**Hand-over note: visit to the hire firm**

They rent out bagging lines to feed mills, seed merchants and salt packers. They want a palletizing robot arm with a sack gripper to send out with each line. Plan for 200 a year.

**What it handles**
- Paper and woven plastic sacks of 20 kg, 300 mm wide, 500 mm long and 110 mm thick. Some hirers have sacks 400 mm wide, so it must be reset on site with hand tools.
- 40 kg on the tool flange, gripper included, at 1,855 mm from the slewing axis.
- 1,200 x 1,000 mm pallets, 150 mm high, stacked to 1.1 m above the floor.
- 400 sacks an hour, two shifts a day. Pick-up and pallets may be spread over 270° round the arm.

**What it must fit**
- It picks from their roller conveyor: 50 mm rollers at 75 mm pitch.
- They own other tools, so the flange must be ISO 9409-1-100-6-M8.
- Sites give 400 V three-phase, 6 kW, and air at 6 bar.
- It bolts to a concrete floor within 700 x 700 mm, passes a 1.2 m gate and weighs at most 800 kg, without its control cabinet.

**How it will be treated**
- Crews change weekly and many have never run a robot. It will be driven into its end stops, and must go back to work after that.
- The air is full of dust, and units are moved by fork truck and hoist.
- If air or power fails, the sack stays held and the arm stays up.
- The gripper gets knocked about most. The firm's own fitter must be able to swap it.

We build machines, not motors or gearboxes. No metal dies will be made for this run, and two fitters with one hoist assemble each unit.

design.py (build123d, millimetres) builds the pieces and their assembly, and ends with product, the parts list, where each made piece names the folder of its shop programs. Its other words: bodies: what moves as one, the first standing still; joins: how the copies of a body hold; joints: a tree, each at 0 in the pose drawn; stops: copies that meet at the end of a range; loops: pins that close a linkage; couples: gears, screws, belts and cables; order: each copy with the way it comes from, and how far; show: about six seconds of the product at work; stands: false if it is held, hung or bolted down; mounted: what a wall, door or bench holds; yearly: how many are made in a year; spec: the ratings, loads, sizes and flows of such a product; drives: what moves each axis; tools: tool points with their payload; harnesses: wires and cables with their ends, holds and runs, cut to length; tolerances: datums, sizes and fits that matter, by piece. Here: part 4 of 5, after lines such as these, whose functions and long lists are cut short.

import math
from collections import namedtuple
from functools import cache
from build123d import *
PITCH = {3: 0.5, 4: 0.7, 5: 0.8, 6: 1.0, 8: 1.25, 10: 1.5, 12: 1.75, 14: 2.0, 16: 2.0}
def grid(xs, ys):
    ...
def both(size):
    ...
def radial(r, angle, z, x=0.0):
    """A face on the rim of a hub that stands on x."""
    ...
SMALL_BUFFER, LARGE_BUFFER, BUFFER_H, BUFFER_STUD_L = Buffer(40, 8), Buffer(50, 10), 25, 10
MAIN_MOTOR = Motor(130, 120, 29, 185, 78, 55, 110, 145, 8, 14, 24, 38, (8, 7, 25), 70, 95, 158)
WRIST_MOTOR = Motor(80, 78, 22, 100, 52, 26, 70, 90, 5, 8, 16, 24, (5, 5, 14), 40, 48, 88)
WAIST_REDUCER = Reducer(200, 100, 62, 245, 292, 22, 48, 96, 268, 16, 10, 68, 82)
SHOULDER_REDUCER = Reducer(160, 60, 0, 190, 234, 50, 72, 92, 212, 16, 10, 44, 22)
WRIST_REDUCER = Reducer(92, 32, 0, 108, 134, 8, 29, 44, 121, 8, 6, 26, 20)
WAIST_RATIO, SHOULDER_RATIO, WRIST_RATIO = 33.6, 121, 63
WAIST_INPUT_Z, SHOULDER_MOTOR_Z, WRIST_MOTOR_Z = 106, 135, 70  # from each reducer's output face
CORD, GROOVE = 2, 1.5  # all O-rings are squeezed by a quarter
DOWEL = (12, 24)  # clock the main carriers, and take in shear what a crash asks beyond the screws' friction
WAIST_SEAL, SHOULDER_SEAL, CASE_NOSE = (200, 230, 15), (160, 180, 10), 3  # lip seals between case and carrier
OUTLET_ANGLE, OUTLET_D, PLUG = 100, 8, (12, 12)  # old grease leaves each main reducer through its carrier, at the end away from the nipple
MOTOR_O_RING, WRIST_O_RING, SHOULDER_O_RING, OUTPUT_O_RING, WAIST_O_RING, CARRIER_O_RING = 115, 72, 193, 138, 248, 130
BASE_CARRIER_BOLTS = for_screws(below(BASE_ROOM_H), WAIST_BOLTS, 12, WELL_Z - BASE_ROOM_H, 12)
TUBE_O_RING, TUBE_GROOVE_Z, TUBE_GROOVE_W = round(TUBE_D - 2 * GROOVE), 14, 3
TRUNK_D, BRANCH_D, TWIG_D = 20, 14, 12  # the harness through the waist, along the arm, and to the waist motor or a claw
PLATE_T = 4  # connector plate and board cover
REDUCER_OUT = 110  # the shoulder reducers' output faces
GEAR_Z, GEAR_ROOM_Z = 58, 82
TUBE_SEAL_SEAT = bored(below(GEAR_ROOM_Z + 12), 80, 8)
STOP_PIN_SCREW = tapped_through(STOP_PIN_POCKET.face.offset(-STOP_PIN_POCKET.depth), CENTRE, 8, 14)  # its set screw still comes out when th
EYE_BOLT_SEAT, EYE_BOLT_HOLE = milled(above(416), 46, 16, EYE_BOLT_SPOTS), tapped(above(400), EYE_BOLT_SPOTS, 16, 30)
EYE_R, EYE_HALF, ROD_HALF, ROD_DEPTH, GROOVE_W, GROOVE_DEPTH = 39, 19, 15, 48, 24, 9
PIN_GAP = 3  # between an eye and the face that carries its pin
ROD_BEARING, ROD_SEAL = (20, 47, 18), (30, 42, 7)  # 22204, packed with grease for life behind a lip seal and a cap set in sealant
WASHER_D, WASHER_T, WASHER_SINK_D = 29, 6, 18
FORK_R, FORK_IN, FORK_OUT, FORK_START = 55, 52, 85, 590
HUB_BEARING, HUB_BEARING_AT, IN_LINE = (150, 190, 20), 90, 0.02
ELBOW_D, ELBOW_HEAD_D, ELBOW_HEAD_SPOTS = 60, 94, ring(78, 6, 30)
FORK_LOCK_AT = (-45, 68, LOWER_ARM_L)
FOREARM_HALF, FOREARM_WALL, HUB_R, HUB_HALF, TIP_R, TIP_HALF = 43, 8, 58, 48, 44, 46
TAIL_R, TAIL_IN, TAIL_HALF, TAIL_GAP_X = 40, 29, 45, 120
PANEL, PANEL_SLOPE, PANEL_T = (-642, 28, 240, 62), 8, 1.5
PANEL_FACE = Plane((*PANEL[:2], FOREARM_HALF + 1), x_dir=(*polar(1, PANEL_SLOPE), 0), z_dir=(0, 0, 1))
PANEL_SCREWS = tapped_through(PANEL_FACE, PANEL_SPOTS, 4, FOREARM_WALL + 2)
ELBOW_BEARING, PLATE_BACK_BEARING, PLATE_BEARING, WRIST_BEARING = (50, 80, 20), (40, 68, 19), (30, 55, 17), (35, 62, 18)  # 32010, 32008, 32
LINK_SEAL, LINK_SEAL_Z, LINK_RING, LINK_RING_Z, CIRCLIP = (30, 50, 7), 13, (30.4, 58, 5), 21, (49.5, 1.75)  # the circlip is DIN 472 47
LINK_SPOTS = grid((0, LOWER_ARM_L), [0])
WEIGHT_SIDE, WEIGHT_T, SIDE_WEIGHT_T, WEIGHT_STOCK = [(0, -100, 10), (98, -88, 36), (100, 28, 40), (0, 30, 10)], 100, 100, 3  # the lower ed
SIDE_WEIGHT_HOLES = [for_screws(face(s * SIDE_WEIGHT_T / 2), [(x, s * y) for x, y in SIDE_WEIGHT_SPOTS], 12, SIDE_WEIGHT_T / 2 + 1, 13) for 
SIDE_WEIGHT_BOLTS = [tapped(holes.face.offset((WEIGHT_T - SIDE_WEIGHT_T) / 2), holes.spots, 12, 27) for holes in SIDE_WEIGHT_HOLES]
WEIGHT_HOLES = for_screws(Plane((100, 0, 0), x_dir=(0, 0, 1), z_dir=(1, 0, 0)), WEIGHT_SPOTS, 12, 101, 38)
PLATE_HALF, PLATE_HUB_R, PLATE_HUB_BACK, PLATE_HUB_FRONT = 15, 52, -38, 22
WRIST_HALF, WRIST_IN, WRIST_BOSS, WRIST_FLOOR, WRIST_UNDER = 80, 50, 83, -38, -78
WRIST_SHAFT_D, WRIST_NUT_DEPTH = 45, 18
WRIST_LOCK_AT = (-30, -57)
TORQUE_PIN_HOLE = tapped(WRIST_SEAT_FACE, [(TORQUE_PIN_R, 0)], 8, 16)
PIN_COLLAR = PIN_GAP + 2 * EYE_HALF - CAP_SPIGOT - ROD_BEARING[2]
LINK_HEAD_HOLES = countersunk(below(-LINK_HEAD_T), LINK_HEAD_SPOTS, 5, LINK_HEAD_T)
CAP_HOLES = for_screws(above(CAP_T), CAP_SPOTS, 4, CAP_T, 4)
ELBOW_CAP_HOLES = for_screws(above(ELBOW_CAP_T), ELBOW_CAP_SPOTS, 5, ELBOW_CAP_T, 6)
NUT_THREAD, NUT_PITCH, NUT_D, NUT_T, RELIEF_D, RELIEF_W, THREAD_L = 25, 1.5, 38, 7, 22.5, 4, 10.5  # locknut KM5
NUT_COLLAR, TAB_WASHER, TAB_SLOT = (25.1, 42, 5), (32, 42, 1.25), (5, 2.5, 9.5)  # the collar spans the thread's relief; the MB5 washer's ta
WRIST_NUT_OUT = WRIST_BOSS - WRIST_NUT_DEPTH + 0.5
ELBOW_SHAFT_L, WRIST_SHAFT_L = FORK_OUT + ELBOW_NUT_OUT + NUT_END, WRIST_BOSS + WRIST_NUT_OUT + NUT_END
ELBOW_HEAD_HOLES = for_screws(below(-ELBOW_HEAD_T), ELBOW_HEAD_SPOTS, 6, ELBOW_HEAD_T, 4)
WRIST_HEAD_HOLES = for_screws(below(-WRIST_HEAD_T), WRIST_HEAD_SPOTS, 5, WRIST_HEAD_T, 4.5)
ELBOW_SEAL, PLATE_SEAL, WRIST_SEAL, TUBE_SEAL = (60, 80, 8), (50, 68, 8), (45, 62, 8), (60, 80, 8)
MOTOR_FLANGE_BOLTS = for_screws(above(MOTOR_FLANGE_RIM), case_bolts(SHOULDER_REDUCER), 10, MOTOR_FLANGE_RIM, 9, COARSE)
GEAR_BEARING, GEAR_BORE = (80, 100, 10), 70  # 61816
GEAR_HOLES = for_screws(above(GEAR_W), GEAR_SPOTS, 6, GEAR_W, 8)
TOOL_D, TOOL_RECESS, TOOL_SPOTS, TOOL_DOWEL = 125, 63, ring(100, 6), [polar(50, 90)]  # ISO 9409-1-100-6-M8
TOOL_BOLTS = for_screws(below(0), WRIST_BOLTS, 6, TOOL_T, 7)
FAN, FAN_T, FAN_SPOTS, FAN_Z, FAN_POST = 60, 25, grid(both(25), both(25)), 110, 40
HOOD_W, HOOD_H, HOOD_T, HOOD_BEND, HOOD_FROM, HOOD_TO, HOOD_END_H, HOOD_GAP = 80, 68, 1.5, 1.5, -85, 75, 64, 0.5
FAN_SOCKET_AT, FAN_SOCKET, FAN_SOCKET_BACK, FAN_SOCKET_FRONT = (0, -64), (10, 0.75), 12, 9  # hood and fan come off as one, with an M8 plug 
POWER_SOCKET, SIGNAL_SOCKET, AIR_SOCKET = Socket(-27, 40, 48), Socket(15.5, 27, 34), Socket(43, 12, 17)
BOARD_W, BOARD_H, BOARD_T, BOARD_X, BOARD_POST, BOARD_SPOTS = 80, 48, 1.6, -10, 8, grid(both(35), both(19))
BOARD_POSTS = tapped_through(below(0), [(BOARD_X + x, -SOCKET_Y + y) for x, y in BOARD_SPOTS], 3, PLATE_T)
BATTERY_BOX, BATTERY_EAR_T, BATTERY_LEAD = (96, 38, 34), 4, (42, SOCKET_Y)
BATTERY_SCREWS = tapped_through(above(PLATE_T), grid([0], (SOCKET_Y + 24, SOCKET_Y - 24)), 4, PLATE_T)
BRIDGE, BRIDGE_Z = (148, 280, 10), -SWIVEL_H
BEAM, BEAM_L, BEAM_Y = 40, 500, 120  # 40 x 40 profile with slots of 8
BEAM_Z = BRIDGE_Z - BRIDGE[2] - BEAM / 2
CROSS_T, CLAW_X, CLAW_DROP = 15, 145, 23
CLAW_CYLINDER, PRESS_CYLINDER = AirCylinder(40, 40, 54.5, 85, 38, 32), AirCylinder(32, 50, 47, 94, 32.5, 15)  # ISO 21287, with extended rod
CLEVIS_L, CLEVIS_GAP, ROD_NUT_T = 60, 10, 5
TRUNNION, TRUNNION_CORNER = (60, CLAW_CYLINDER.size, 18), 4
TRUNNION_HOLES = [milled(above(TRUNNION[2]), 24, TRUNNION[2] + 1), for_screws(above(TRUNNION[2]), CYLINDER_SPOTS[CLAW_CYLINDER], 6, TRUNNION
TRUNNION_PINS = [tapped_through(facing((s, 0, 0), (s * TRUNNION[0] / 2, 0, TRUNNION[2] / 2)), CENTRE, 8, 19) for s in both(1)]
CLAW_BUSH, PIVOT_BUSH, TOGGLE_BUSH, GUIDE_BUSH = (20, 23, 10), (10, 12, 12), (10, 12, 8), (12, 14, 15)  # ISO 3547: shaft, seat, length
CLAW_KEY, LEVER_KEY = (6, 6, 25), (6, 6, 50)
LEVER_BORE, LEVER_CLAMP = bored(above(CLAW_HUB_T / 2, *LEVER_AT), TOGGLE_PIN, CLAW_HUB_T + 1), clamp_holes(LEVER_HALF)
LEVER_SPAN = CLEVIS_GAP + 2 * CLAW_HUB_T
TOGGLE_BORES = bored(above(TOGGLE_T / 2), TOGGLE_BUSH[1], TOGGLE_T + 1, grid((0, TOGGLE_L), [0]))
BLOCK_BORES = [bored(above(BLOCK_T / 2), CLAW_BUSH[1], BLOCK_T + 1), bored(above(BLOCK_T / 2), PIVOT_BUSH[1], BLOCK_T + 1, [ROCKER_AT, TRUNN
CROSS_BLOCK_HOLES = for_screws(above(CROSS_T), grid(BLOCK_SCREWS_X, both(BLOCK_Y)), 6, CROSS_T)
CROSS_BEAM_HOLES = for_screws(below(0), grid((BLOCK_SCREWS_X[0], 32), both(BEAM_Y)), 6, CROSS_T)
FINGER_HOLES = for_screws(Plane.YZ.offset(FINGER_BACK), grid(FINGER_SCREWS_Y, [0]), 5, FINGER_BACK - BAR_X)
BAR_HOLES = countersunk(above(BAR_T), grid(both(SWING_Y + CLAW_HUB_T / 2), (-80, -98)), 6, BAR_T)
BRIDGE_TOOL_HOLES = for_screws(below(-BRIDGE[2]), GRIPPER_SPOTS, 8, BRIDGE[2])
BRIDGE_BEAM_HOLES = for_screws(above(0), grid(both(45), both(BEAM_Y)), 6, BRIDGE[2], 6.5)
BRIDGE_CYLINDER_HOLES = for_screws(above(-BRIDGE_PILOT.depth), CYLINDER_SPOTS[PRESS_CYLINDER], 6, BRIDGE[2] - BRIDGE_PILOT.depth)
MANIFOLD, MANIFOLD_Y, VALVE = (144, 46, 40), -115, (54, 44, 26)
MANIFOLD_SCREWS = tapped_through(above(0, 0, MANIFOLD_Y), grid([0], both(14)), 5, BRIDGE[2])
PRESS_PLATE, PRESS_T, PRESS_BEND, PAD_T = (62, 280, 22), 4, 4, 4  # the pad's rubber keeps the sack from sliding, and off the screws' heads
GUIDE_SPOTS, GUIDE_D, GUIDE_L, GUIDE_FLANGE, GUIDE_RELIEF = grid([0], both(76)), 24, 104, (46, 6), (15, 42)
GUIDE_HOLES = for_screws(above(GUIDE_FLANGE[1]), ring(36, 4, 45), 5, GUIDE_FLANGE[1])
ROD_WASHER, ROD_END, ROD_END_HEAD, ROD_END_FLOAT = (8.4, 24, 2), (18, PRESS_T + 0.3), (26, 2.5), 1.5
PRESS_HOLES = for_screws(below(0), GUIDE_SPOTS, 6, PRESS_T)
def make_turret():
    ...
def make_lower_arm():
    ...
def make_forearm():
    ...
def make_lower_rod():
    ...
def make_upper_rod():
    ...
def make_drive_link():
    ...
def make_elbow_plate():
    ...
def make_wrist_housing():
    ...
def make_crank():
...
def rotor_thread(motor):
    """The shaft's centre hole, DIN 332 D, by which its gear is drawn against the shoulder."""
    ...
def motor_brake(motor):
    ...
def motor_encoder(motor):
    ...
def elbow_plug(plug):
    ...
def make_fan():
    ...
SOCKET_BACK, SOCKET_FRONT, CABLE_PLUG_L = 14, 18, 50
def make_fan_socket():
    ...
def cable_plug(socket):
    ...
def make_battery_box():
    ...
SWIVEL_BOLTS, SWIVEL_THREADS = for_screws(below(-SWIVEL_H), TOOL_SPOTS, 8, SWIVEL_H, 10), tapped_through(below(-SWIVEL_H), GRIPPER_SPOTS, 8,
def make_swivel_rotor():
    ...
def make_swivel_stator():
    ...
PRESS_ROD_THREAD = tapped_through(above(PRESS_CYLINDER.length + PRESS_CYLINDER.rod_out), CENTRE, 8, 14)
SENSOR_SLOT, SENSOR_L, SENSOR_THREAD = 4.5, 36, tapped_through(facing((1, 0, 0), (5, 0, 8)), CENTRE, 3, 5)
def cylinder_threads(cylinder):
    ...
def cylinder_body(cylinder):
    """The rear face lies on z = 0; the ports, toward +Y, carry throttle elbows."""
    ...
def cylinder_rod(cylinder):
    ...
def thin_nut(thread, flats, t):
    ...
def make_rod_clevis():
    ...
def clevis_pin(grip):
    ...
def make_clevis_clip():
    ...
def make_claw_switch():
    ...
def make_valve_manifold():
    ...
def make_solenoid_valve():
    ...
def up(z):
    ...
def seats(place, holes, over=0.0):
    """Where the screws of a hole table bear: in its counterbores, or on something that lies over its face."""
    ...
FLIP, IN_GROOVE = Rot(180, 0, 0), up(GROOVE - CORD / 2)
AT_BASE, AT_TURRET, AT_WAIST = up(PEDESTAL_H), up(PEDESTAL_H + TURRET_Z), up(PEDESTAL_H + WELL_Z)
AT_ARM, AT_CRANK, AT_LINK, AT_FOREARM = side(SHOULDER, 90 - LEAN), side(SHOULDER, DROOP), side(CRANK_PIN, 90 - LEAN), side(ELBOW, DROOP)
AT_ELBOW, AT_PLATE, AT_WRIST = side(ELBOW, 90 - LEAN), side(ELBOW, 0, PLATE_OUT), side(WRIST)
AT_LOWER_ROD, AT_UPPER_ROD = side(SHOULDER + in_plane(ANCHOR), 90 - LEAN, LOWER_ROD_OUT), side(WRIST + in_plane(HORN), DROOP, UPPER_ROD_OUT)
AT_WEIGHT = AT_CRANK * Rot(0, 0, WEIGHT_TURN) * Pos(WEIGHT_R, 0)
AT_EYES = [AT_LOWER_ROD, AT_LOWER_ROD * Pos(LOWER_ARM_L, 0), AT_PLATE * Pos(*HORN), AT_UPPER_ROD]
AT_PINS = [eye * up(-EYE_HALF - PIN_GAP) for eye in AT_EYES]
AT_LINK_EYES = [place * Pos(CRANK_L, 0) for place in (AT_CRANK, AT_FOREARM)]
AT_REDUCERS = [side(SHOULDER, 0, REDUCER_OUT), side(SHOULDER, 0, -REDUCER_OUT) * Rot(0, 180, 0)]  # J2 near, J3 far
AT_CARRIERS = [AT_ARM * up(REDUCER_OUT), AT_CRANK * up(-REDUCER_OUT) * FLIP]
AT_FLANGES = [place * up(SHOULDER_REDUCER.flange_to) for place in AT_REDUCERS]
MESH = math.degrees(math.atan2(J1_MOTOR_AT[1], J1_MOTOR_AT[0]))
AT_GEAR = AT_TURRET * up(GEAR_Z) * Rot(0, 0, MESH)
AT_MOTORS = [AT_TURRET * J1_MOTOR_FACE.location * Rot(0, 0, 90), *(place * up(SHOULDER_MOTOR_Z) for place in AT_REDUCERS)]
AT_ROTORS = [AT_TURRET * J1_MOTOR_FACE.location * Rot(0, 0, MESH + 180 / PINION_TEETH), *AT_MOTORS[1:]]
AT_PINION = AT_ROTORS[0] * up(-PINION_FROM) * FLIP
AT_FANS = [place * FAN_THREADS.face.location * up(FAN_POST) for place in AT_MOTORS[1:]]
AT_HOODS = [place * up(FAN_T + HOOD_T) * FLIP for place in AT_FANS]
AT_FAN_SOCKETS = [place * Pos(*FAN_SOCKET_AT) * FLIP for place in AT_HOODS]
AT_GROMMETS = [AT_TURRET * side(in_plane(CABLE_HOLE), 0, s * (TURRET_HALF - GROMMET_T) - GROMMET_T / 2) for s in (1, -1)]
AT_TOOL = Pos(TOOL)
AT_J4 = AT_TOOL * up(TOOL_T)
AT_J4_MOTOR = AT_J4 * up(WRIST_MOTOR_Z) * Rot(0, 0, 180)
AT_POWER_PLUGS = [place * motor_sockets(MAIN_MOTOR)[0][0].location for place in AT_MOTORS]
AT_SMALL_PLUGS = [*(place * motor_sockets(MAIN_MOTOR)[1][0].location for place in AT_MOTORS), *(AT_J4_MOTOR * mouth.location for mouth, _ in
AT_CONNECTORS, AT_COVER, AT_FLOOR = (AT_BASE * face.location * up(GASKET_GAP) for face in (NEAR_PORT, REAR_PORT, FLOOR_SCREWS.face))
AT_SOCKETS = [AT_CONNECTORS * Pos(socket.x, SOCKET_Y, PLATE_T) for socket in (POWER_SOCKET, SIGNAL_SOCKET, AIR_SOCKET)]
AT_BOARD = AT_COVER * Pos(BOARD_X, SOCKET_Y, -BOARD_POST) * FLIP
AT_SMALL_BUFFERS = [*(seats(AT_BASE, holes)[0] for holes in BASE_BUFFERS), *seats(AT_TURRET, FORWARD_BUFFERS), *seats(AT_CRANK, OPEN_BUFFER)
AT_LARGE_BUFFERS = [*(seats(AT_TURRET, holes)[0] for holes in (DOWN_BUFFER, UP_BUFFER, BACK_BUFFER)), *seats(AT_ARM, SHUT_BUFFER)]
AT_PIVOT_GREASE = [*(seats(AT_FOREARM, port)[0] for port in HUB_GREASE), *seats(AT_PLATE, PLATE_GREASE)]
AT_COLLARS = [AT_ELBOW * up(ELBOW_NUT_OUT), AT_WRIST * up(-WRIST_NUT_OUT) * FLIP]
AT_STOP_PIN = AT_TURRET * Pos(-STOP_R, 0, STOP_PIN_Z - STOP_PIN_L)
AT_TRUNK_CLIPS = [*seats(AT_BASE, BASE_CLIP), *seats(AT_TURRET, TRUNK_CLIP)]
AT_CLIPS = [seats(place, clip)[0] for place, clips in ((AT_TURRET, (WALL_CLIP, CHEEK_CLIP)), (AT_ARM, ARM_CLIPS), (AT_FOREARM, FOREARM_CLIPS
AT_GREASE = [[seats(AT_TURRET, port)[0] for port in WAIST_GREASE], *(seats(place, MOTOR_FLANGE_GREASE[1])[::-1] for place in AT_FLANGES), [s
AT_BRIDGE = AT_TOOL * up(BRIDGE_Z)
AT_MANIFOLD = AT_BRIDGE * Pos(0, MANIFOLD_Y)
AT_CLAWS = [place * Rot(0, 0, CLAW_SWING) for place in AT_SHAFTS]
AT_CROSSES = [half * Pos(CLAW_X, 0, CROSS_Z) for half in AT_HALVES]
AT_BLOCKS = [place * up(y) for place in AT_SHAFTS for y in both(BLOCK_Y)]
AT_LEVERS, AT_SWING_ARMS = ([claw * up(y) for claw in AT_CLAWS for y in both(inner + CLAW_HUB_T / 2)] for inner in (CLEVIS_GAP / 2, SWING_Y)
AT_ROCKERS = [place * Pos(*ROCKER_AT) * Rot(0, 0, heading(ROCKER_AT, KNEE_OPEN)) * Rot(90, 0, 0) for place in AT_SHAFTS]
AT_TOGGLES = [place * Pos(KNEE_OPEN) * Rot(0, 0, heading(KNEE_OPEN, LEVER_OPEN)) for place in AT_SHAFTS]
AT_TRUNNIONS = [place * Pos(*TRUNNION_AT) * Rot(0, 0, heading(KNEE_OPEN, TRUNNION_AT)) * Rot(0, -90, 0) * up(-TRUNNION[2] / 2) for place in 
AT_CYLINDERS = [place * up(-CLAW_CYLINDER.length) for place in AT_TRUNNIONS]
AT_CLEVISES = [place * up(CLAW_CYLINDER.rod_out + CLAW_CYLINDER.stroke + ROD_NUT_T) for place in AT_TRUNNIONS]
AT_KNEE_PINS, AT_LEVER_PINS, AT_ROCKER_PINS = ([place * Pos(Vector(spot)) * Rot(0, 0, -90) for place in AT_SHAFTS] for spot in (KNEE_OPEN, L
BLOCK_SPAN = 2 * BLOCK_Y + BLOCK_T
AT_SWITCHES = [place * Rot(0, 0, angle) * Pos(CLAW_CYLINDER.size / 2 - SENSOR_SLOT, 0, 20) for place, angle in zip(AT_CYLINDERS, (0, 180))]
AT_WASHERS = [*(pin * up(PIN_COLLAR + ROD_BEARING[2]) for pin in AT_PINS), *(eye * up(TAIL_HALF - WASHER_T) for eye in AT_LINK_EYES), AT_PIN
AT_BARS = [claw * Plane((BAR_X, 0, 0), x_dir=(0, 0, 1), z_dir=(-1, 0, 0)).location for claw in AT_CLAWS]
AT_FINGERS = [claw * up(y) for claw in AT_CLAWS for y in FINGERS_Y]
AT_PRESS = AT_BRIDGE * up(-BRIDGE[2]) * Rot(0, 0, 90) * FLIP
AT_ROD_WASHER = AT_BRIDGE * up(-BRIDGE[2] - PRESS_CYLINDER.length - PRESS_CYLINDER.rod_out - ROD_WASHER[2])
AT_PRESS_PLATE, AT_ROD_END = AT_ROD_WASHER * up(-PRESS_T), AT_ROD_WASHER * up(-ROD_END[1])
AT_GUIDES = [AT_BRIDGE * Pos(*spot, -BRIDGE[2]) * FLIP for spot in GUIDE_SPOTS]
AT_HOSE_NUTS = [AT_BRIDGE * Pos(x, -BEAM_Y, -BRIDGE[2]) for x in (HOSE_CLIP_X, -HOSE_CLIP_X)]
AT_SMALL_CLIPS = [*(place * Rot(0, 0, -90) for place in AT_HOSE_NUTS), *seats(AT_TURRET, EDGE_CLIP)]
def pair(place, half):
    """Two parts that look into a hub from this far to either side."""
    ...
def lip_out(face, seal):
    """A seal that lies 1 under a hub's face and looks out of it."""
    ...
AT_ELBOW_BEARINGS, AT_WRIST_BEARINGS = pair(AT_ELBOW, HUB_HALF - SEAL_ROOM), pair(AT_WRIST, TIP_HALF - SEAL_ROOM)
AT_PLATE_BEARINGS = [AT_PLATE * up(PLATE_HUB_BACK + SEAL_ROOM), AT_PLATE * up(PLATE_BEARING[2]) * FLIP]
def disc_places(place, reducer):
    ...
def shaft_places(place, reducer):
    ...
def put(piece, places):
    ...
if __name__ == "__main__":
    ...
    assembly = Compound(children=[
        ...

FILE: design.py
        AT_SOCKETS[2] * up(-PLATE_T) * FLIP * slotted_nut(*AIR_SOCKET[1:], 5),  # Air inlet nut-1
        AT_SOCKETS[0] * up(SOCKET_FRONT) * cable_plug(POWER_SOCKET),  # Power cable plug-1
        AT_SOCKETS[1] * up(SOCKET_FRONT) * cable_plug(SIGNAL_SOCKET),  # Signal cable plug-1
        *put(standoff(3, BOARD_POST, PLATE_T, 6), seats(AT_COVER, BOARD_POSTS)),  # Board standoff
        AT_BOARD * make_encoder_board(),  # Encoder board-1
        *put(cap_screw(3, 6), [AT_BOARD * Pos(*spot, BOARD_T) for spot in BOARD_SPOTS]),  # Board screw
        AT_COVER * up(PLATE_T) * make_battery_box(),  # Battery box-1
        *put(button_screw(4, 8), seats(AT_COVER, BATTERY_SCREWS, BATTERY_EAR_T)),  # Battery box screw
        *put(stop_buffer(SMALL_BUFFER), AT_SMALL_BUFFERS),  # Stop buffer
        *put(stop_buffer(LARGE_BUFFER), AT_LARGE_BUFFERS),  # Large stop buffer

        AT_WAIST * reducer_case(WAIST_REDUCER),  # Waist reducer case-1
        AT_WAIST * reducer_carrier(WAIST_REDUCER),  # Waist reducer carrier-1
        AT_WAIST * up(CASE_NOSE) * shaft_seal(*WAIST_SEAL),  # Waist seal-1
        *put(cycloid_disc(WAIST_REDUCER), disc_places(AT_WAIST, WAIST_REDUCER)),  # Waist cycloid disc
        *put(eccentric_shaft(WAIST_REDUCER), shaft_places(AT_WAIST, WAIST_REDUCER)),  # Waist eccentric shaft
        AT_WAIST * Rot(0, 0, MESH) * make_waist_input_gear(),  # Waist reducer input-1
        *put(cap_screw(12, 40), seats(AT_BASE, BASE_CARRIER_BOLTS)),  # Waist carrier screw
        *put(cap_screw(10, 30), seats(AT_WAIST, case_holes(WAIST_REDUCER))),  # Waist case screw
        AT_WAIST * IN_GROOVE * o_ring(CARRIER_O_RING),  # Carrier O-ring-1
        AT_TURRET * FLIP * IN_GROOVE * o_ring(WAIST_O_RING),  # Waist O-ring-1
        AT_GEAR * make_centre_gear(),  # Centre gear-1
        *put(cap_screw(6, 20), seats(AT_GEAR, GEAR_HOLES)),  # Centre gear screw
        AT_TURRET * up(GEAR_ROOM_Z) * outer_ring(*GEAR_BEARING),  # Gear bearing outer ring-1
        AT_TURRET * up(GEAR_ROOM_Z) * inner_ring(*GEAR_BEARING),  # Gear bearing inner ring-1
        AT_TURRET * TUBE_SEAL_SEAT.face.location * up(-TUBE_SEAL[2]) * shaft_seal(*TUBE_SEAL),  # Tube seal-1
        AT_PINION * make_waist_pinion(),  # Waist pinion-1
        AT_TURRET * make_turret(),  # Turret-1
        AT_STOP_PIN * make_stop_pin(),  # Stop pin-1
        seats(AT_TURRET, STOP_PIN_SCREW)[0] * set_screw(8, 16),  # Stop pin screw-1
        seats(AT_TURRET, EYE_BOLT_HOLE)[1] * make_eye_bolt(),  # Lifting eye-1

        *put(reducer_case(SHOULDER_REDUCER), AT_REDUCERS),  # Shoulder reducer case
        *put(reducer_carrier(SHOULDER_REDUCER), AT_CARRIERS),  # Shoulder reducer carrier
        *put(shaft_seal(*SHOULDER_SEAL), [place * up(CASE_NOSE) for place in AT_REDUCERS]),  # Shoulder seal
        *put(cycloid_disc(SHOULDER_REDUCER), [p for place in AT_CARRIERS for p in disc_places(place, SHOULDER_REDUCER)]),  # Shoulder cycloid disc
        *put(eccentric_shaft(SHOULDER_REDUCER), [p for place in AT_CARRIERS for p in shaft_places(place, SHOULDER_REDUCER)]),  # Shoulder eccentric shaft
        *put(input_gear(SHOULDER_REDUCER, MAIN_MOTOR, SHOULDER_MOTOR_Z), AT_REDUCERS),  # Shoulder reducer input
        *put(cap_screw(8, 35), [place * up(levels(SHOULDER_REDUCER)[2] + 0.1) * FLIP for place in AT_REDUCERS]),  # Draw screw
        *put(cap_screw(14, 100), [p for place in AT_CARRIERS for p in seats(place, carrier_holes(SHOULDER_REDUCER))]),  # Shoulder carrier screw
        *put(o_ring(SHOULDER_O_RING), [*(place * up(SHOULDER_REDUCER.flange_from) * IN_GROOVE for place in AT_REDUCERS), *(place * FLIP * IN_GROOVE for place in AT_FLANGES)]),  # Shoulder O-ring
        *put(o_ring(OUTPUT_O_RING), [place * IN_GROOVE for place in AT_CARRIERS]),  # Output O-ring
        *put(make_motor_flange(), AT_FLANGES),  # Motor flange
        *put(cap_screw(10, 45), [p for place in AT_FLANGES for p in seats(place, MOTOR_FLANGE_BOLTS)]),  # Shoulder case screw
        *put(make_grease_nipple(), [ports[0] for ports in AT_GREASE] + AT_PIVOT_GREASE),  # Grease nipple
        *put(flat_ring(*SEALING_RING), [ports[1] for ports in AT_GREASE]),  # Sealing ring
        *put(cap_screw(6, 8), [ports[1] * up(SEALING_RING[2]) for ports in AT_GREASE]),  # Drain screw
        *put(o_ring(MOTOR_O_RING), [place * IN_GROOVE for place in AT_MOTORS]),  # Motor O-ring
        *put(motor_housing(MAIN_MOTOR), AT_MOTORS),  # Main motor housing
        *put(motor_stator(MAIN_MOTOR), AT_MOTORS),  # Main motor stator
        *put(motor_rotor(MAIN_MOTOR), AT_ROTORS),  # Main motor rotor
        *put(motor_brake(MAIN_MOTOR), AT_MOTORS),  # Main motor brake
        *put(motor_encoder(MAIN_MOTOR), [place * up(MAIN_MOTOR.length) for place in AT_MOTORS]),  # Main motor encoder
        *put(cap_screw(8, 25), [p for place in AT_MOTORS for p in seats(place, motor_holes(MAIN_MOTOR))]),  # Main motor screw
        *put(elbow_plug(M23_PLUG), AT_POWER_PLUGS),  # M23 plug
        *put(elbow_plug(M12_PLUG), AT_SMALL_PLUGS),  # M12 plug
        *put(standoff(4, FAN_POST, 6, 10), [p for place in AT_MOTORS[1:] for p in seats(place, FAN_THREADS)]),  # Fan standoff
        *put(make_fan(), AT_FANS),  # Fan
        *put(make_fan_hood(), AT_HOODS),  # Fan hood
        *put(make_fan_socket(), AT_FAN_SOCKETS),  # Fan socket
        *put(thin_nut(FAN_SOCKET[0], 12, 2.5), [place * up(-HOOD_T) * FLIP for place in AT_FAN_SOCKETS]),  # Fan socket nut
        *put(cap_screw(4, 35), [place * Pos(*spot, FAN_T + HOOD_T) for place in AT_FANS for spot in FAN_SPOTS]),  # Hood screw

        AT_ARM * make_lower_arm(),  # Lower arm-1
        AT_CRANK * make_crank(),  # Crank-1
        AT_ARM * up(-REDUCER_OUT) * outer_ring(*HUB_BEARING),  # Crank bearing outer ring-1
        AT_ARM * up(-REDUCER_OUT) * inner_ring(*HUB_BEARING),  # Crank bearing inner ring-1
        AT_WEIGHT * make_counterweight(),  # Counterweight-1
        *put(cap_screw(12, 80), seats(AT_WEIGHT, WEIGHT_HOLES)),  # Counterweight screw
        *put(make_side_weight(), [AT_WEIGHT * up(z) for z in both((WEIGHT_T + SIDE_WEIGHT_T) / 2)]),  # Side weight
        *put(cap_screw(12, 110), [p for holes in SIDE_WEIGHT_BOLTS[::-1] for p in seats(AT_WEIGHT, holes, SIDE_WEIGHT_T - SIDE_WEIGHT_HOLES[0].sink)]),  # Side weight screw
        AT_LINK * make_drive_link(),  # Drive link-1
        *put(make_link_pin(), [eye * up(-TAIL_HALF) for eye in AT_LINK_EYES]),  # Link pin
        *put(sunk_screw(5, 16), [p for eye in AT_LINK_EYES for p in seats(eye * up(-TAIL_HALF), LINK_HEAD_HOLES)]),  # Link pin screw
        *put(make_link_sleeve(), [eye * up(ROD_BEARING[2] / 2) for eye in AT_LINK_EYES]),  # Link sleeve
        *put(make_circlip(), [AT_LINK * Pos(*spot, ROD_BEARING[2] / 2) for spot in LINK_SPOTS]),  # Link circlip
        *put(shaft_seal(*LINK_SEAL), [p for eye in AT_LINK_EYES for p in pair(eye, LINK_SEAL_Z + LINK_SEAL[2])]),  # Link seal
        *put(make_link_ring(), [p for eye in AT_LINK_EYES for p in pair(eye, LINK_RING_Z + LINK_RING[2])]),  # Link ring
        AT_FOREARM * make_forearm(),  # Forearm-1
        AT_FOREARM * PANEL_FACE.location * make_forearm_panel(),  # Forearm panel-1
        *put(button_screw(4, 8), seats(AT_FOREARM, PANEL_SCREWS, PANEL_T)),  # Panel screw
        *put(taper_cup(*ELBOW_BEARING), AT_ELBOW_BEARINGS),  # Elbow bearing outer ring
        *put(taper_cone(*ELBOW_BEARING), AT_ELBOW_BEARINGS),  # Elbow bearing inner ring
        *put(shaft_seal(*ELBOW_SEAL), [lip_out(place, ELBOW_SEAL) for place in pair(AT_ELBOW, HUB_HALF)]),  # Elbow seal
        AT_ELBOW * up(-FORK_OUT) * make_elbow_shaft(),  # Elbow shaft-1
        *put(cap_screw(6, 20), seats(AT_ELBOW * up(-FORK_OUT), ELBOW_HEAD_HOLES)),  # Elbow shaft screw
        AT_ELBOW * make_elbow_spacer(),  # Elbow spacer-1
        AT_ARM * radial(ELBOW_D / 2 + 20, *FORK_LOCK_AT).location * set_screw(12, 20),  # Spacer set screw-1
        AT_PLATE * make_elbow_plate(),  # Elbow plate-1
        AT_PLATE_BEARINGS[0] * taper_cup(*PLATE_BACK_BEARING),  # Plate back bearing outer ring-1
        AT_PLATE_BEARINGS[0] * taper_cone(*PLATE_BACK_BEARING),  # Plate back bearing inner ring-1
        AT_PLATE_BEARINGS[1] * taper_cup(*PLATE_BEARING),  # Plate bearing outer ring-1
        AT_PLATE_BEARINGS[1] * taper_cone(*PLATE_BEARING),  # Plate bearing inner ring-1
        lip_out(AT_PLATE * up(PLATE_HUB_BACK), PLATE_SEAL) * shaft_seal(*PLATE_SEAL),  # Plate seal-1
        *put(make_nut_collar(), AT_COLLARS),  # Nut collar
        *put(make_tab_washer(), [place * up(NUT_COLLAR[2]) for place in AT_COLLARS]),  # Tab washer
        *put(slotted_nut(NUT_THREAD, NUT_D, NUT_T), [place * up(NUT_COLLAR[2] + TAB_WASHER[2]) for place in AT_COLLARS]),  # Locknut
        AT_PLATE * up(PLATE_HUB_FRONT) * make_elbow_cap(),  # Elbow cap-1
        *put(cap_screw(5, 16), seats(AT_PLATE * up(PLATE_HUB_FRONT), ELBOW_CAP_HOLES)),  # Elbow cap screw

        AT_LOWER_ROD * make_lower_rod(),  # Lower rod-1
        AT_UPPER_ROD * make_upper_rod(),  # Upper rod-1
        *put(make_rod_pin(), AT_PINS),  # Rod pin
        *put(outer_ring(*ROD_BEARING), AT_ROD_BEARINGS := [*(pin * up(PIN_COLLAR) for pin in AT_PINS), *(eye * up(-ROD_BEARING[2] / 2) for eye in AT_LINK_EYES)]),  # Pin bearing outer ring
        *put(inner_ring(*ROD_BEARING), AT_ROD_BEARINGS),  # Pin bearing inner ring
        *put(shaft_seal(*ROD_SEAL), [pin * up(PIN_GAP + 1) for pin in AT_PINS]),  # Rod seal
        *put(make_thrust_ring(), AT_PINS),  # Thrust ring
        *put(make_retaining_washer(), AT_WASHERS),  # Retaining washer
        *put(make_washer_screw(), [place * up(WASHER_T + 0.05) for place in AT_WASHERS]),  # Washer screw, thread lock
        *put(make_pivot_cap(), AT_CAPS := [*(eye * up(EYE_HALF) for eye in AT_EYES), AT_WRIST * up(-WRIST_BOSS) * FLIP]),  # Pivot cap
        *put(cap_screw(4, 10), [p for place in AT_CAPS for p in seats(place, CAP_HOLES)]),  # Pivot cap screw

        AT_WRIST * make_wrist_housing(),  # Wrist housing-1
        *put(taper_cup(*WRIST_BEARING), AT_WRIST_BEARINGS),  # Wrist bearing outer ring
        *put(taper_cone(*WRIST_BEARING), AT_WRIST_BEARINGS),  # Wrist bearing inner ring
        *put(shaft_seal(*WRIST_SEAL), [lip_out(place, WRIST_SEAL) for place in pair(AT_WRIST, TIP_HALF)]),  # Wrist seal
        AT_WRIST * up(WRIST_BOSS) * FLIP * make_wrist_shaft(),  # Wrist shaft-1
        *put(cap_screw(5, 16), seats(AT_WRIST * up(WRIST_BOSS) * FLIP, WRIST_HEAD_HOLES)),  # Wrist shaft screw
        AT_WRIST * up(-WRIST_NUT_OUT) * make_wrist_sleeve(),  # Wrist sleeve-1
        AT_WRIST * radial(WRIST_SHAFT_D / 2 + 16, *WRIST_LOCK_AT).location * set_screw(8, 16),  # Sleeve set screw-1
        AT_J4 * reducer_case(WRIST_REDUCER),  # Wrist reducer case-1
        AT_J4 * reducer_carrier(WRIST_REDUCER),  # Wrist reducer carrier-1
        *put(cycloid_disc(WRIST_REDUCER), disc_places(AT_J4, WRIST_REDUCER)),  # Wrist cycloid disc
        *put(eccentric_shaft(WRIST_REDUCER), shaft_places(AT_J4, WRIST_REDUCER)),  # Wrist eccentric shaft
        AT_J4 * Rot(0, 0, 180) * input_gear(WRIST_REDUCER, WRIST_MOTOR, WRIST_MOTOR_Z),  # Wrist reducer input-1
        AT_J4 * up(levels(WRIST_REDUCER)[2] + 0.1) * FLIP * cap_screw(5, 16),  # Wrist draw screw-1
        *put(cap_screw(6, 25), seats(AT_J4, case_holes(WRIST_REDUCER))),  # Wrist case screw
        AT_J4_MOTOR * IN_GROOVE * o_ring(WRIST_O_RING),  # Wrist O-ring-1
        AT_J4_MOTOR * motor_housing(WRIST_MOTOR),  # Wrist motor housing-1
        AT_J4_MOTOR * motor_stator(WRIST_MOTOR),  # Wrist motor stator-1
        AT_J4_MOTOR * motor_rotor(WRIST_MOTOR),  # Wrist motor rotor-1
        AT_J4_MOTOR * motor_brake(WRIST_MOTOR),  # Wrist motor brake-1
        AT_J4_MOTOR * up(WRIST_MOTOR.length) * motor_encoder(WRIST_MOTOR),  # Wrist motor encoder-1
        *put(cap_screw(5, 16), seats(AT_J4_MOTOR, motor_holes(WRIST_MOTOR))),  # Wrist motor screw
        AT_TOOL * make_tool_flange(),  # Tool flange-1
        *put(cap_screw(6, 16), seats(AT_TOOL, TOOL_BOLTS)),  # Tool flange screw
        AT_TOOL * Pos(*TOOL_DOWEL[0], -8) * dowel(8, 20),  # Tool dowel-1
        *put(p_clip(TRUNK_D), AT_TRUNK_CLIPS),  # Trunk clip
        *put(p_clip(BRANCH_D), AT_CLIPS),  # Cable clip
        *put(cap_screw(6, 10), [place * up(2) for place in AT_TRUNK_CLIPS + AT_CLIPS]),  # Clip screw
        *put(p_clip(TWIG_D), AT_SMALL_CLIPS),  # Small clip
        *put(cap_screw(6, 12), [place * up(2) for place in AT_SMALL_CLIPS]),  # Small clip screw
        *put(make_cable_grommet(), AT_GROMMETS),  # Cable grommet

        AT_TOOL * make_swivel_rotor(),  # Slip ring rotor-1
        AT_TOOL * make_swivel_stator(),  # Slip ring stator-1
        seats(AT_WRIST, TORQUE_PIN_HOLE)[0] * shoulder_screw(60),  # Torque pin-1
        *put(cap_screw(8, 80), seats(AT_TOOL, SWIVEL_BOLTS)),  # Slip ring screw
        AT_BRIDGE * Pos(*TOOL_DOWEL[0], -BRIDGE[2]) * dowel(8, 20),  # Tool dowel-2
        AT_BRIDGE * make_bridge_plate(),  # Bridge plate-1
        *put(cap_screw(8, 25), seats(AT_BRIDGE, BRIDGE_TOOL_HOLES)),  # Gripper screw
        *put(make_gripper_beam(), [AT_TOOL * Pos(0, y, BEAM_Z) * Rot(0, 90, 0) for y in both(BEAM_Y)]),  # Gripper beam
        *put(make_beam_end_cap(), [AT_TOOL * Pos(0, y, BEAM_Z) * Rot(0, turn, 0) * up(BEAM_L / 2) for turn, y in grid(both(90), both(BEAM_Y))]),  # Beam end cap
        *put(cap_screw(6, 14), seats(AT_BRIDGE, BRIDGE_BEAM_HOLES)),  # Beam screw
        *put(make_slot_nut(), [*(AT_BRIDGE * Pos(*spot, -BRIDGE[2]) for spot in BRIDGE_BEAM_HOLES.spots), *(p for place in AT_CROSSES for p in seats(place, CROSS_BEAM_HOLES, -CROSS_T)), *AT_HOSE_NUTS]),  # Slot nut
        *put(make_cross_plate(), AT_CROSSES),  # Cross plate
        *put(cap_screw(6, 25), [p for place in AT_CROSSES for p in seats(place, CROSS_BEAM_HOLES)]),  # Cross plate screw
        *put(make_bearing_block(), AT_BLOCKS),  # Bearing block
        *put(cap_screw(6, 30), [p for place in AT_CROSSES for p in seats(place, CROSS_BLOCK_HOLES)]),  # Block screw
        *put(wrapped_bush(*CLAW_BUSH), [place * Rot(0, 0, 90) * up(-CLAW_BUSH[2] / 2) for place in AT_BLOCKS]),  # Claw bush
        *put(make_claw_ring(), [p for claw in AT_CLAWS for p in pair(claw, TRUNNION[0] / 2)]),  # Claw ring
        *put(make_claw_shaft(), AT_CLAWS),  # Claw shaft
        *put(parallel_key(*CLAW_KEY), [claw * place for claw in AT_CLAWS for place in CLAW_KEY_PLACES[::2]]),  # Claw key
        *put(parallel_key(*LEVER_KEY), [claw * CLAW_KEY_PLACES[1] for claw in AT_CLAWS]),  # Lever key
        *put(make_claw_lever(), AT_LEVERS),  # Claw lever
        *put(make_swing_arm(), AT_SWING_ARMS),  # Swing arm
        *put(cap_screw(6, 25), [seats(place, LEVER_CLAMP[1])[0] for place in AT_LEVERS + AT_SWING_ARMS]),  # Hub clamp screw
        *put(make_toggle_link(), AT_TOGGLES),  # Toggle link
        *put(wrapped_bush(*TOGGLE_BUSH), [place * Pos(*spot, -TOGGLE_BUSH[2] / 2) for place in AT_TOGGLES for spot in TOGGLE_BORES.spots]),  # Toggle bush
        *put(make_toggle_rocker(), AT_ROCKERS),  # Toggle rocker
        *put(clevis_pin(BLOCK_SPAN), AT_ROCKER_PINS),  # Rocker pin
        *put(make_finger_bar(), AT_BARS),  # Finger bar
        *put(sunk_screw(6, 20), [p for place in AT_BARS for p in seats(place, BAR_HOLES)]),  # Bar screw
        *put(make_finger(), AT_FINGERS),  # Finger
        *put(cap_screw(5, 25), [p for place in AT_FINGERS for p in seats(place, FINGER_HOLES)]),  # Finger screw
        *put(cylinder_body(CLAW_CYLINDER), AT_CYLINDERS),  # Claw cylinder body
        *put(cylinder_rod(CLAW_CYLINDER), [place * up(CLAW_CYLINDER.stroke) for place in AT_CYLINDERS]),  # Claw cylinder rod
        *put(make_claw_switch(), AT_SWITCHES),  # Claw position sensor
        *put(set_screw(3, 5), [seats(place, SENSOR_THREAD)[0] for place in AT_SWITCHES]),  # Sensor set screw
        *put(make_trunnion(), AT_TRUNNIONS),  # Trunnion
        *put(cap_screw(6, 20), [p for place in AT_TRUNNIONS for p in seats(place, TRUNNION_HOLES[1])]),  # Trunnion screw
        *put(shoulder_screw(16), [seats(place, holes)[0] for place in AT_TRUNNIONS for holes in TRUNNION_PINS]),  # Trunnion pin
        *put(wrapped_bush(*PIVOT_BUSH), [place * Pos(*spot, -PIVOT_BUSH[2] / 2) for place in AT_BLOCKS for spot in BLOCK_BORES[1].spots]),  # Pivot bush
        *put(thin_nut(10, 16, ROD_NUT_T), [place * up(-ROD_NUT_T) for place in AT_CLEVISES]),  # Rod nut
        *put(make_rod_clevis(), AT_CLEVISES),  # Rod clevis
        *put(clevis_pin(LEVER_SPAN), AT_KNEE_PINS + AT_LEVER_PINS),  # Clevis pin
        *put(make_clevis_clip(), [place * up(grip / 2 + 0.13) for places, grip in ((AT_KNEE_PINS + AT_LEVER_PINS, LEVER_SPAN), (AT_ROCKER_PINS, BLOCK_SPAN)) for place in places]),  # Clevis clip
        AT_PRESS * cylinder_body(PRESS_CYLINDER),  # Press cylinder body-1
        AT_PRESS * cylinder_rod(PRESS_CYLINDER),  # Press cylinder rod-1
        *put(cap_screw(6, 16), seats(AT_BRIDGE, BRIDGE_CYLINDER_HOLES)),  # Press cylinder screw
        *put(make_guide_housing(), AT_GUIDES),  # Guide housing
        *put(cap_screw(5, 16), [p for place in AT_GUIDES for p in seats(place, GUIDE_HOLES)]),  # Guide screw
        *put(wrapped_bush(*GUIDE_BUSH), [place * up(z) for place in AT_GUIDES for z in (GUIDE_RELIEF[1], GUIDE_L - GUIDE_BUSH[2])]),  # Guide bush
        *put(make_guide_rod(), [AT_ROD_WASHER * Pos(*spot) for spot in GUIDE_SPOTS]),  # Guide rod
        AT_ROD_WASHER * flat_ring(*ROD_WASHER),  # Press rod washer-1
        AT_ROD_END * make_press_rod_end(),  # Press rod end-1
        AT_ROD_END * FLIP * up(ROD_END_HEAD[1] + 0.05) * make_washer_screw(),  # Press rod screw-1
        AT_PRESS_PLATE * make_press_plate(),  # Press plate-1
        AT_PRESS_PLATE * up(-PAD_T) * make_press_pad(),  # Press pad-1
        *put(button_screw(6, 12), seats(AT_PRESS_PLATE, PRESS_HOLES)),  # Press plate screw
        AT_MANIFOLD * make_valve_manifold(),  # Valve manifold-1
        *put(make_solenoid_valve(), [AT_MANIFOLD * Pos(x, 0, MANIFOLD[2] - VALVE[2]) for x in both(VALVE[0] / 2 + 6.5)]),  # Solenoid valve
        *put(cap_screw(5, 20), seats(AT_BRIDGE, MANIFOLD_SCREWS, MANIFOLD[2] - VALVE[2])),  # Manifold screw
    ])


# ================================================================ pieces
def made(material, finish, *names):
    return {name: {"folder": name.lower().replace(" ", "_"), "material": material, "finish": finish} for name in names}


def thread(d, start, end, male=False, pitch=None):
    return {"male": male, "d": d, "pitch": pitch or PITCH[d], "from": xyz(start), "to": xyz(end)}


def threads(*tables):
    return [thread(holes.d, holes.face.from_local_coords((*spot, 0)), holes.face.from_local_coords((*spot, -holes.depth))) for holes in tables for spot in holes.spots]


def axial(d, z0, z1, male=False, pitch=None):
    return [thread(d, (0, 0, z0), (0, 0, z1), male, pitch)]


def xyz(point):
    return [round(v, 4) for v in Vector(point)]


def bought(name, material, finish, grams, tapped_or_studs=None):
    return {"bought": name, "material": material, "finish": finish, "grams": grams, **({"threads": tapped_or_studs} if tapped_or_studs else {})}


def bearing(piece, name, grams):
    return {f"{piece} {part} ring": bought(name, "bearing steel 100Cr6", "ground steel", round(share * grams)) for part, share in (("outer", 0.4), ("inner", 0.6))}


def reducer_unit(axis, name, grams, case=None, carrier=None, input_side=None):
    parts = (("reducer case", case), ("reducer carrier", carrier), ("cycloid disc", None), ("eccentric shaft", None), ("reducer input", input_side))
    return {f"{axis} {part}": bought(name, "steel", "blackened steel" if k == 0 else "ground steel", grams[k], taps) for k, (part, taps) in enumerate(parts)}


def motor_unit(size, name, motor, finish, grams, housing=()):
    sockets = [thread(plug.thread, mouth.origin, mouth.offset(-SOCKET_H).origin, True, 1) for mouth, plug in motor_sockets(motor)]
    parts = (("housing", "aluminium", finish, [*housing, *sockets]), ("stator", "electrical steel and copper", "copper", None), ("rotor", "steel", "ground steel", threads(rotor_thread(motor))),
             ("brake", "steel", "zinc steel", None), ("encoder", "PBT-GF30", "#26282a plastic", None))
    return {f"{size} motor {part}": bought(name, material, look, grams[k], taps) for k, (part, material, look, taps) in enumerate(parts)}


YELLOW, RED, PALE, BROWN = "#e6cf2e paint", "#c8323a paint", "#d6dad0 paint", "#77663f paint"
# Cap screws are of class 12.9. All screws get medium thread lock except those on a lock washer or sealing ring and those of covers; the grease outlets get thread sealant.
SCREWS = {"Base screw": (16, 45), "Earth screw": (6, 12), "Tube screw": (5, 14), "Cover screw": (5, 12), "Board screw": (3, 6), "Wrist draw screw": (5, 16), "Waist carrier screw": (12, 40), "Waist case screw": (10, 30),
          "Centre gear screw": (6, 20), "Shoulder carrier screw": (14, 100), "Shoulder case screw": (10, 45), "Drain screw": (6, 8), "Draw screw": (8, 35), "Main motor screw": (8, 25), "Hood screw": (4, 35),
          "Counterweight screw": (12, 80), "Side weight screw": (12, 110), "Elbow shaft screw": (6, 20), "Elbow cap screw": (5, 16), "Pivot cap screw": (4, 10), "Wrist shaft screw": (5, 16), "Wrist case screw": (6, 25),
          "Wrist motor screw": (5, 16), "Tool flange screw": (6, 16), "Clip screw": (6, 10), "Small clip screw": (6, 12), "Gripper screw": (8, 25), "Beam screw": (6, 14), "Block screw": (6, 30), "Slip ring screw": (8, 80),
          "Finger screw": (5, 25), "Trunnion screw": (6, 20), "Cross plate screw": (6, 25), "Hub clamp screw": (6, 25), "Guide screw": (5, 16), "Press cylinder screw": (6, 16), "Manifold screw": (5, 20)}
SUNK_SCREWS = {"Link pin screw": (5, 16), "Bar screw": (6, 20)}
SEALS = {"Waist seal": WAIST_SEAL, "Shoulder seal": SHOULDER_SEAL, "Tube seal": TUBE_SEAL, "Link seal": LINK_SEAL, "Elbow seal": ELBOW_SEAL, "Plate seal": PLATE_SEAL, "Rod seal": ROD_SEAL, "Wrist seal": WRIST_SEAL}
O_RINGS = {"Carrier O-ring": CARRIER_O_RING, "Waist O-ring": WAIST_O_RING, "Shoulder O-ring": SHOULDER_O_RING, "Motor O-ring": MOTOR_O_RING, "Output O-ring": OUTPUT_O_RING,
           "Wrist O-ring": WRIST_O_RING, "Tube O-ring": TUBE_O_RING}
SOCKETS = {"Power socket": (POWER_SOCKET, "circular panel connector M40, 32 pins, 630 V, mixed insert: 13 contacts 30 A, 19 contacts 8 A", 180), "Signal socket": (SIGNAL_SOCKET, "circular panel connector M27, screened, 26 pins, 63 V 6 A", 55),
           "Air inlet": (AIR_SOCKET, "push-in bulkhead fitting M12 for 6 mm hose, 10 bar", 18)}
CLAW_UNIT = "compact air cylinder 40 x 40 with extended rod and throttle elbows, outside thread M10 x 1.25, 754 N at 6 bar"
PRESS_UNIT = "compact air cylinder 32 x 50 with extended rod and throttle elbows, inside thread M8, 483 N at 6 bar"
BUSHES = {"Claw bush": (CLAW_BUSH, 7.5), "Pivot bush": (PIVOT_BUSH, 3.11), "Toggle bush": (TOGGLE_BUSH, 2), "Guide bush": (GUIDE_BUSH, 4.59)}
VALVE_TERMINAL = "valve terminal with two 5/2 double solenoid valves 24 V 1 W, inlet check valve with a hand vent behind it, silencers and sensor inputs"
PIECES = {
    **made("mild steel S235", PALE, "Pedestal top", "Pedestal leg", "Pedestal foot", "Pedestal rail", "Pedestal gusset", "Pedestal pad"),
    **made("ductile iron", YELLOW, "Base", "Turret", "Lower arm", "Crank", "Drive link", "Forearm", "Elbow plate", "Wrist housing"),
    **made("cast iron", YELLOW, "Motor flange"),
    **made("mild steel S235", YELLOW, "Counterweight", "Side weight"),
    **made("aluminium A356", YELLOW, "Lower rod", "Upper rod"),
    **made("alloy steel 42CrMo4", "blackened steel", "Rod pin", "Link pin", "Elbow shaft"),  # from quenched and tempered bar
    **made("structural steel S355", "blackened steel", "Stop pin"),
    **made("alloy steel 42CrMo4", BROWN, "Wrist shaft"),
    **made("steel C45", BROWN, "Pivot cap", "Elbow cap"),
    **made("steel C45", "blackened steel", "Link sleeve", "Wrist sleeve", "Elbow spacer", "Retaining washer", "Tool flange", "Nut collar", "Cable tube"),
    **made("steel C45", "zinc steel", "Claw shaft", "Press rod end"),
    **made("steel C45", "chrome", "Guide rod"),
    **made("case-hardening steel 16MnCr5", "steel", "Centre gear", "Waist pinion"),
    **made("steel DC01", "blackened steel", "Connector plate", "Board cover", "Base floor"),  # black zinc and no paint, so that their screws earth them to the base
    **made("steel DC01", RED, "Fan hood"),
    **made("steel DC01", "#8f948f paint", "Forearm panel"),
    **made("FR4", "green", "Encoder board"),
    **made("aluminium 6061-T6", "anodised aluminium", "Bridge plate", "Cross plate", "Bearing block", "Finger bar", "Trunnion", "Claw lever", "Toggle link", "Toggle rocker", "Guide housing"),
    **made("aluminium 6061-T6", RED, "Swing arm"),
    **made("aluminium 6063-T6", "anodised aluminium", "Gripper beam"),
    **made("aluminium 5052-H32", "anodised aluminium", "Press plate", "Finger"),
    **made("acetal (POM)", "black plastic", "Thrust ring", "Link ring", "Tube bush", "Claw ring"),
    **made("rubber NBR", "black rubber", "Port gasket", "Floor gasket", "Press pad", "Cable grommet"),
    **made("foam", "black rubber", "Dust plug"),
    **{name: {"bought": f"ISO4762 M{d}x{length}", "finish": "blackened steel"} for name, (d, length) in SCREWS.items()},
    **{name: {"bought": f"ISO10642 M{d}x{length}"} for name, (d, length) in SUNK_SCREWS.items()},
    **{name: bought("rotary shaft seal {} x {} x {}, type A, nbr".format(*size), "rubber NBR", "black rubber", round(size[1] / 4)) for name, size in SEALS.items()},
    **{name: {"bought": f"ORING {bore}x{CORD}", "material": "rubber NBR"} for name, bore in O_RINGS.items()},
    **{name: bought(kind, "brass", "nickel", grams, axial(s.thread, -SOCKET_BACK, 0, True, 1) + (axial(s.thread, 4, SOCKET_FRONT, True, 1) if s != AIR_SOCKET else []))
       for name, (s, kind, grams) in SOCKETS.items()},
    **{f"{name} nut": bought(f"slotted round panel nut M{s.thread}x1", "brass", "nickel", s.thread // 3, axial(s.thread, 0, 5, pitch=1)) for name, (s, _, _) in SOCKETS.items()},
    "Power cable plug": bought("circular cable plug M40, 32 pins, 630 V, mixed insert: 13 contacts 30 A, 19 contacts 8 A", "zinc", "black paint", 260, axial(POWER_SOCKET.thread, -11, 0, pitch=1)),
    "Signal cable plug": bought("circular cable plug M27, screened, 26 pins, 63 V 6 A", "zinc", "black paint", 100, axial(SIGNAL_SOCKET.thread, -11, 0, pitch=1)),
    "M23 plug": bought("angled power plug M23, 6 pins, 630 V 30 A", "zinc", "black paint", 140, axial(23, -7, 0, pitch=1)),
    "M12 plug": bought("angled plug M12, metal shell with screen clamp, keyed: 8 pins for encoders, M-coded 6 pins 630 V 8 A for the wrist motor", "zinc", "black paint", 45, axial(12, -7, 0, pitch=1)),
    **reducer_unit("Waist", f"hollow cycloidal reducer, size 155C, {WAIST_RATIO} to 1, 1470 N m, angular contact main bearings 4000 N m", (12200, 12500, 1850, 640, 950),
                   carrier=threads(carrier_holes(WAIST_REDUCER)), input_side=threads(WAIST_INPUT_THREADS)),
    **reducer_unit("Shoulder", f"cycloidal reducer, size 160N, {SHOULDER_RATIO} to 1, 1600 N m, angular contact main bearings 4000 N m", (6700, 7900, 1200, 560, 300)),
    **reducer_unit("Wrist", f"cycloidal reducer gearhead, size 25N, {WRIST_RATIO} to 1, 245 N m, sealed angular contact main bearings 780 N m", (2100, 1350, 160, 65, 80),
                   case=threads(*WRIST_CASE_THREADS), carrier=threads(carrier_holes(WRIST_REDUCER))),
    **motor_unit("Main", "AC servo motor 130 frame, 400 V 4.5 kW, 14.3 N m rated, 43 N m peak, 4500 rpm, spring brake 22 N m, absolute encoder", MAIN_MOTOR, "black paint", (2900, 3700, 3550, 1900, 300),
                 threads(FAN_THREADS)),
    **motor_unit("Wrist", "AC servo motor 80 frame, 400 V 750 W, 2.4 N m rated, 7.2 N m peak, 4500 rpm, spring brake 3.2 N m, absolute encoder", WRIST_MOTOR, "aluminium", (650, 900, 620, 350, 80)),
    # Pressed rings take up the wide clearance, C4, of the ball and spherical bearings.
    **bearing("Gear bearing", "deep groove ball bearing 61816/C4, 80 x 100 x 10", 150),
    **bearing("Crank bearing", "deep groove ball bearing 61830-2RS/C4, 150 x 190 x 20", 1150),
    **bearing("Elbow bearing", "taper roller bearing 32010, 50 x 80 x 20", 370),
    **bearing("Plate back bearing", "taper roller bearing 32008 X/P5, 40 x 68 x 19", 270),
    **bearing("Plate bearing", "taper roller bearing 32006 X/P5, 30 x 55 x 17", 170),
    **bearing("Wrist bearing", "taper roller bearing 32007, 35 x 62 x 18", 220),
    **bearing("Pin bearing", "spherical roller bearing 22204/C4, 20 x 47 x 18", 150),
    "Locknut": bought("bearing locknut DIN 981 KM5, M25x1.5", "steel", "steel", 30, axial(NUT_THREAD, 0, NUT_T, pitch=NUT_PITCH)),
    "Tab washer": bought("tab lock washer DIN 5406 MB5, 25 x 42 x 1.25", "steel", "steel", 6),
    "Link circlip": {**bought("internal circlip DIN 472 47 x 1.75", "spring steel", "blackened steel", 7), "flexible": True},
    "Dowel": {"bought": "ISO2338 {}x{}".format(*DOWEL)},
    "Grease outlet screw": {"bought": "ISO4026 M{}x{}".format(*PLUG)},
    "Spacer set screw": {"bought": "ISO4026 M12x20"},
    "Sleeve set screw": {"bought": "ISO4026 M8x16"},
    "Stop pin screw": {"bought": "ISO4026 M8x16"},
    "Floor anchor": bought("wedge anchor 16 for concrete, with nut and washer", "steel", "zinc steel", 100),
    "Washer screw, thread lock": {"bought": "ISO10642 M8x20"},
    "Floor screw": {"bought": "ISO7380 M4x10"},
    "Press plate screw": {"bought": "ISO7380 M6x12"},
    "Panel screw": {"bought": "ISO7380 M4x8"},
    "Battery box screw": {"bought": "ISO7380 M4x8"},
    "Press rod screw": {"bought": "ISO10642 M8x20"},
    "Rod nut": {"bought": "ISO4035 M10x1.25"},
    "Sensor set screw": {"bought": "ISO4026 M3x5"},
    "Tool dowel": {"bought": "ISO2338 8x20"},
    "Lock washer": bought("wedge lock washer pair M6, 6.5 x 10.8 x 1.8", "steel", "zinc steel", 0.7),
    "Sealing ring": bought("flat sealing ring DIN 7603 6 x 10 x 1, copper, for M6", "copper", "copper", 0.4),
    "Trunnion pin": bought("shoulder screw ISO 7379 10 x 16, M8", "steel", "blackened steel", 24, axial(8, -13, 0, True)),
    "Torque pin": bought("shoulder screw ISO 7379 10 x 60, M8", "steel", "blackened steel", 50, axial(8, -13, 0, True)),
    "Lifting eye": bought("eye bolt DIN 580 M16", "steel", YELLOW, 280, axial(16, -27, 0, True)),
    "Grease nipple": bought("cone-head grease nipple M6 x 1, 7 across flats", "zinc steel", "zinc steel", 3.1, axial(6, -5.5, 0, True)),
    **{name: bought(f"stop buffer {b.d} x {BUFFER_H}, solid polyurethane rubber 92 Shore A on a steel plate with stud M{b.stud}", "rubber", "black rubber", grams, axial(b.stud, -BUFFER_STUD_L, 0, True))
       for name, b, grams in (("Stop buffer", SMALL_BUFFER, 58), ("Large stop buffer", LARGE_BUFFER, 92))},
    "Board standoff": bought("hexagon standoff M3 x 8, male and female", "brass", "nickel", 1.5, axial(3, -PLATE_T, 0, True) + axial(3, BOARD_POST, BOARD_POST - 6)),
    "Fan standoff": bought("hexagon standoff M4 x 40, male and female", "steel", "zinc steel", 13, axial(4, -6, 0, True) + axial(4, FAN_POST, FAN_POST - 10)),
    "Fan": bought("axial fan 60 x 60 x 25, 24 V 2 W, 38 m3/h", "PBT-GF30", "black plastic", 60),
    "Fan socket": bought("male panel connector M8, 3 pins with solder cups, 60 V 3 A", "brass", "nickel", 6, axial(FAN_SOCKET[0], -FAN_SOCKET_BACK, 0, True, FAN_SOCKET[1])),
    "Fan socket nut": bought("hexagon panel nut M{}x{}".format(*FAN_SOCKET), "brass", "nickel", 1, axial(FAN_SOCKET[0], 0, 2.5, pitch=FAN_SOCKET[1])),
    "Battery box": bought("encoder backup battery box with lid, lithium cell 3.6 V and leads", "ABS", "#33363a plastic", 130),
    **{name: bought(f"rubber-lined harness clamp {d} x 15, P form, for M6", "steel", "black rubber", grams) for name, d, grams in (("Trunk clip", TRUNK_D, 15), ("Cable clip", BRANCH_D, 11), ("Small clip", TWIG_D, 10))},
    "Slip ring rotor": bought("rotary feed-through with slip ring, ISO 9409-1-100, one air way, 10 contacts 2 A, M12 socket in and M12 plug lead out", "aluminium", "aluminium", 1250, threads(SWIVEL_THREADS)),
    "Slip ring stator": bought("rotary feed-through with slip ring, ISO 9409-1-100, one air way, 10 contacts 2 A, M12 socket in and M12 plug lead out", "aluminium", "aluminium", 850),
    "Slot nut": bought("T-slot nut for profile, slot 8, M6, steel", "steel", "zinc steel", 13, axial(6, -3.3, -10.9)),
    "Beam end cap": bought("push-in end cap for 40 x 40 profile, slot 8", "PA6", "light grey plastic", 6),
    **{name: bought("wrapped composite bush {} x {} x {}".format(*size), "mild steel strip with sintered bronze and PTFE lining", "tin-plated steel", grams) for name, (size, grams) in BUSHES.items()},

    **{name: bought("parallel key DIN6885 A {} x {} x {}, steel C45".format(*key), "steel C45", "steel", grams) for name, key, grams in (("Claw key", CLAW_KEY, 6.7), ("Lever key", LEVER_KEY, 13.8))},
    "Claw cylinder body": bought(CLAW_UNIT, "aluminium", "aluminium", 430, threads(*cylinder_threads(CLAW_CYLINDER))),
    "Claw cylinder rod": bought(CLAW_UNIT, "stainless steel", "stainless steel", 115, axial(10, CLAW_CYLINDER.length + CLAW_CYLINDER.rod_out, CLAW_CYLINDER.length + CLAW_CYLINDER.rod_out + 19, True, 1.25)),
    "Press cylinder body": bought(PRESS_UNIT, "aluminium", "aluminium", 380, threads(*cylinder_threads(PRESS_CYLINDER))),
    "Press cylinder rod": bought(PRESS_UNIT, "stainless steel", "stainless steel", 82, threads(PRESS_ROD_THREAD)),
    "Press rod washer": bought("large or penny washer ISO7093 M8, 24 x 2, zinc steel", "mild steel", "zinc steel", 6.2),
    "Claw position sensor": bought("magnetic T-slot cylinder sensor with two switch points, 24 V, with lead", "PA6", "black plastic", 2, threads(SENSOR_THREAD)),
    "Rod clevis": bought("rod clevis DIN 71752 G 10 x 40, M10x1.25", "steel", "zinc steel", 115, axial(10, 0, 20, pitch=1.25)),
    "Clevis pin": bought(f"clevis pin 10 x {LEVER_SPAN + 4:g} with groove", "steel", "zinc steel", 35),
    "Rocker pin": bought(f"clevis pin 10 x {BLOCK_SPAN + 4:g} with groove", "steel", "zinc steel", 56),
    "Clevis clip": {"bought": "DIN6799 8"},
    "Valve manifold": bought(VALVE_TERMINAL, "aluminium", "anodised aluminium", 280),
    "Solenoid valve": bought(VALVE_TERMINAL, "aluminium", "#e4e6e0 paint", 130),
}
for shaft, length in (("Elbow shaft", ELBOW_SHAFT_L), ("Wrist shaft", WRIST_SHAFT_L)):
    PIECES[shaft]["threads"] = axial(NUT_THREAD, length - THREAD_L, length, True, NUT_PITCH)


# ================================================================ bodies, joins and joints
def one(*pieces, n=1):
    return [f"{piece}-{n}" for piece in pieces]


def some(piece, first, last=None):
    """Copies first to last; with one number."""
    return [f"{piece}-{n}" for n in (range(first, last + 1) if last else range(1, first + 1))]


def lot(piece, count, n):
    """The n-th set of count copies."""
    return some(piece, count * (n - 1) + 1, count * n)


def carrier(axis, n=1):
    return [f"{axis} reducer carrier-{n}", *lot(f"{axis} cycloid disc", 2, n), *lot(f"{axis} eccentric shaft", 3, n)]


def stator(size, n=1):
    return one(*(f"{size} motor {part}" for part in ("housing", "stator", "brake", "encoder")), n=n)


def washer(n):
    return one("Retaining washer", "Washer screw, thread lock", n=n)


def back_washer(n):
    return washer(len(AT_WASHERS) - len(AT_PINS) + n)


def pin_side(n):
    return [*one("Rod pin", "Thrust ring", "Pin bearing inner ring", n=n), *washer(n), *back_washer(n)]


def eye_side(n):
    return [*one("Pin bearing outer ring", "Rod seal", "Pivot cap", n=n), *lot("Pivot cap screw", 6, n)]


def link_pin(n):
    return [*one("Link pin", "Link sleeve", n=n), f"Pin bearing inner ring-{n + 4}", *washer(n + 4), *lot("Link pin screw", 4, n)]


def clips(first, last):
    return [*some("Cable clip", first, last), *some("Clip screw", first + 2, last + 2)]


def small_clip(n):
    return one("Small clip", "Small clip screw", n=n)


HANDS = {1: "right", 2: "left"}
BODIES = {
    "base": ["Base-1"],
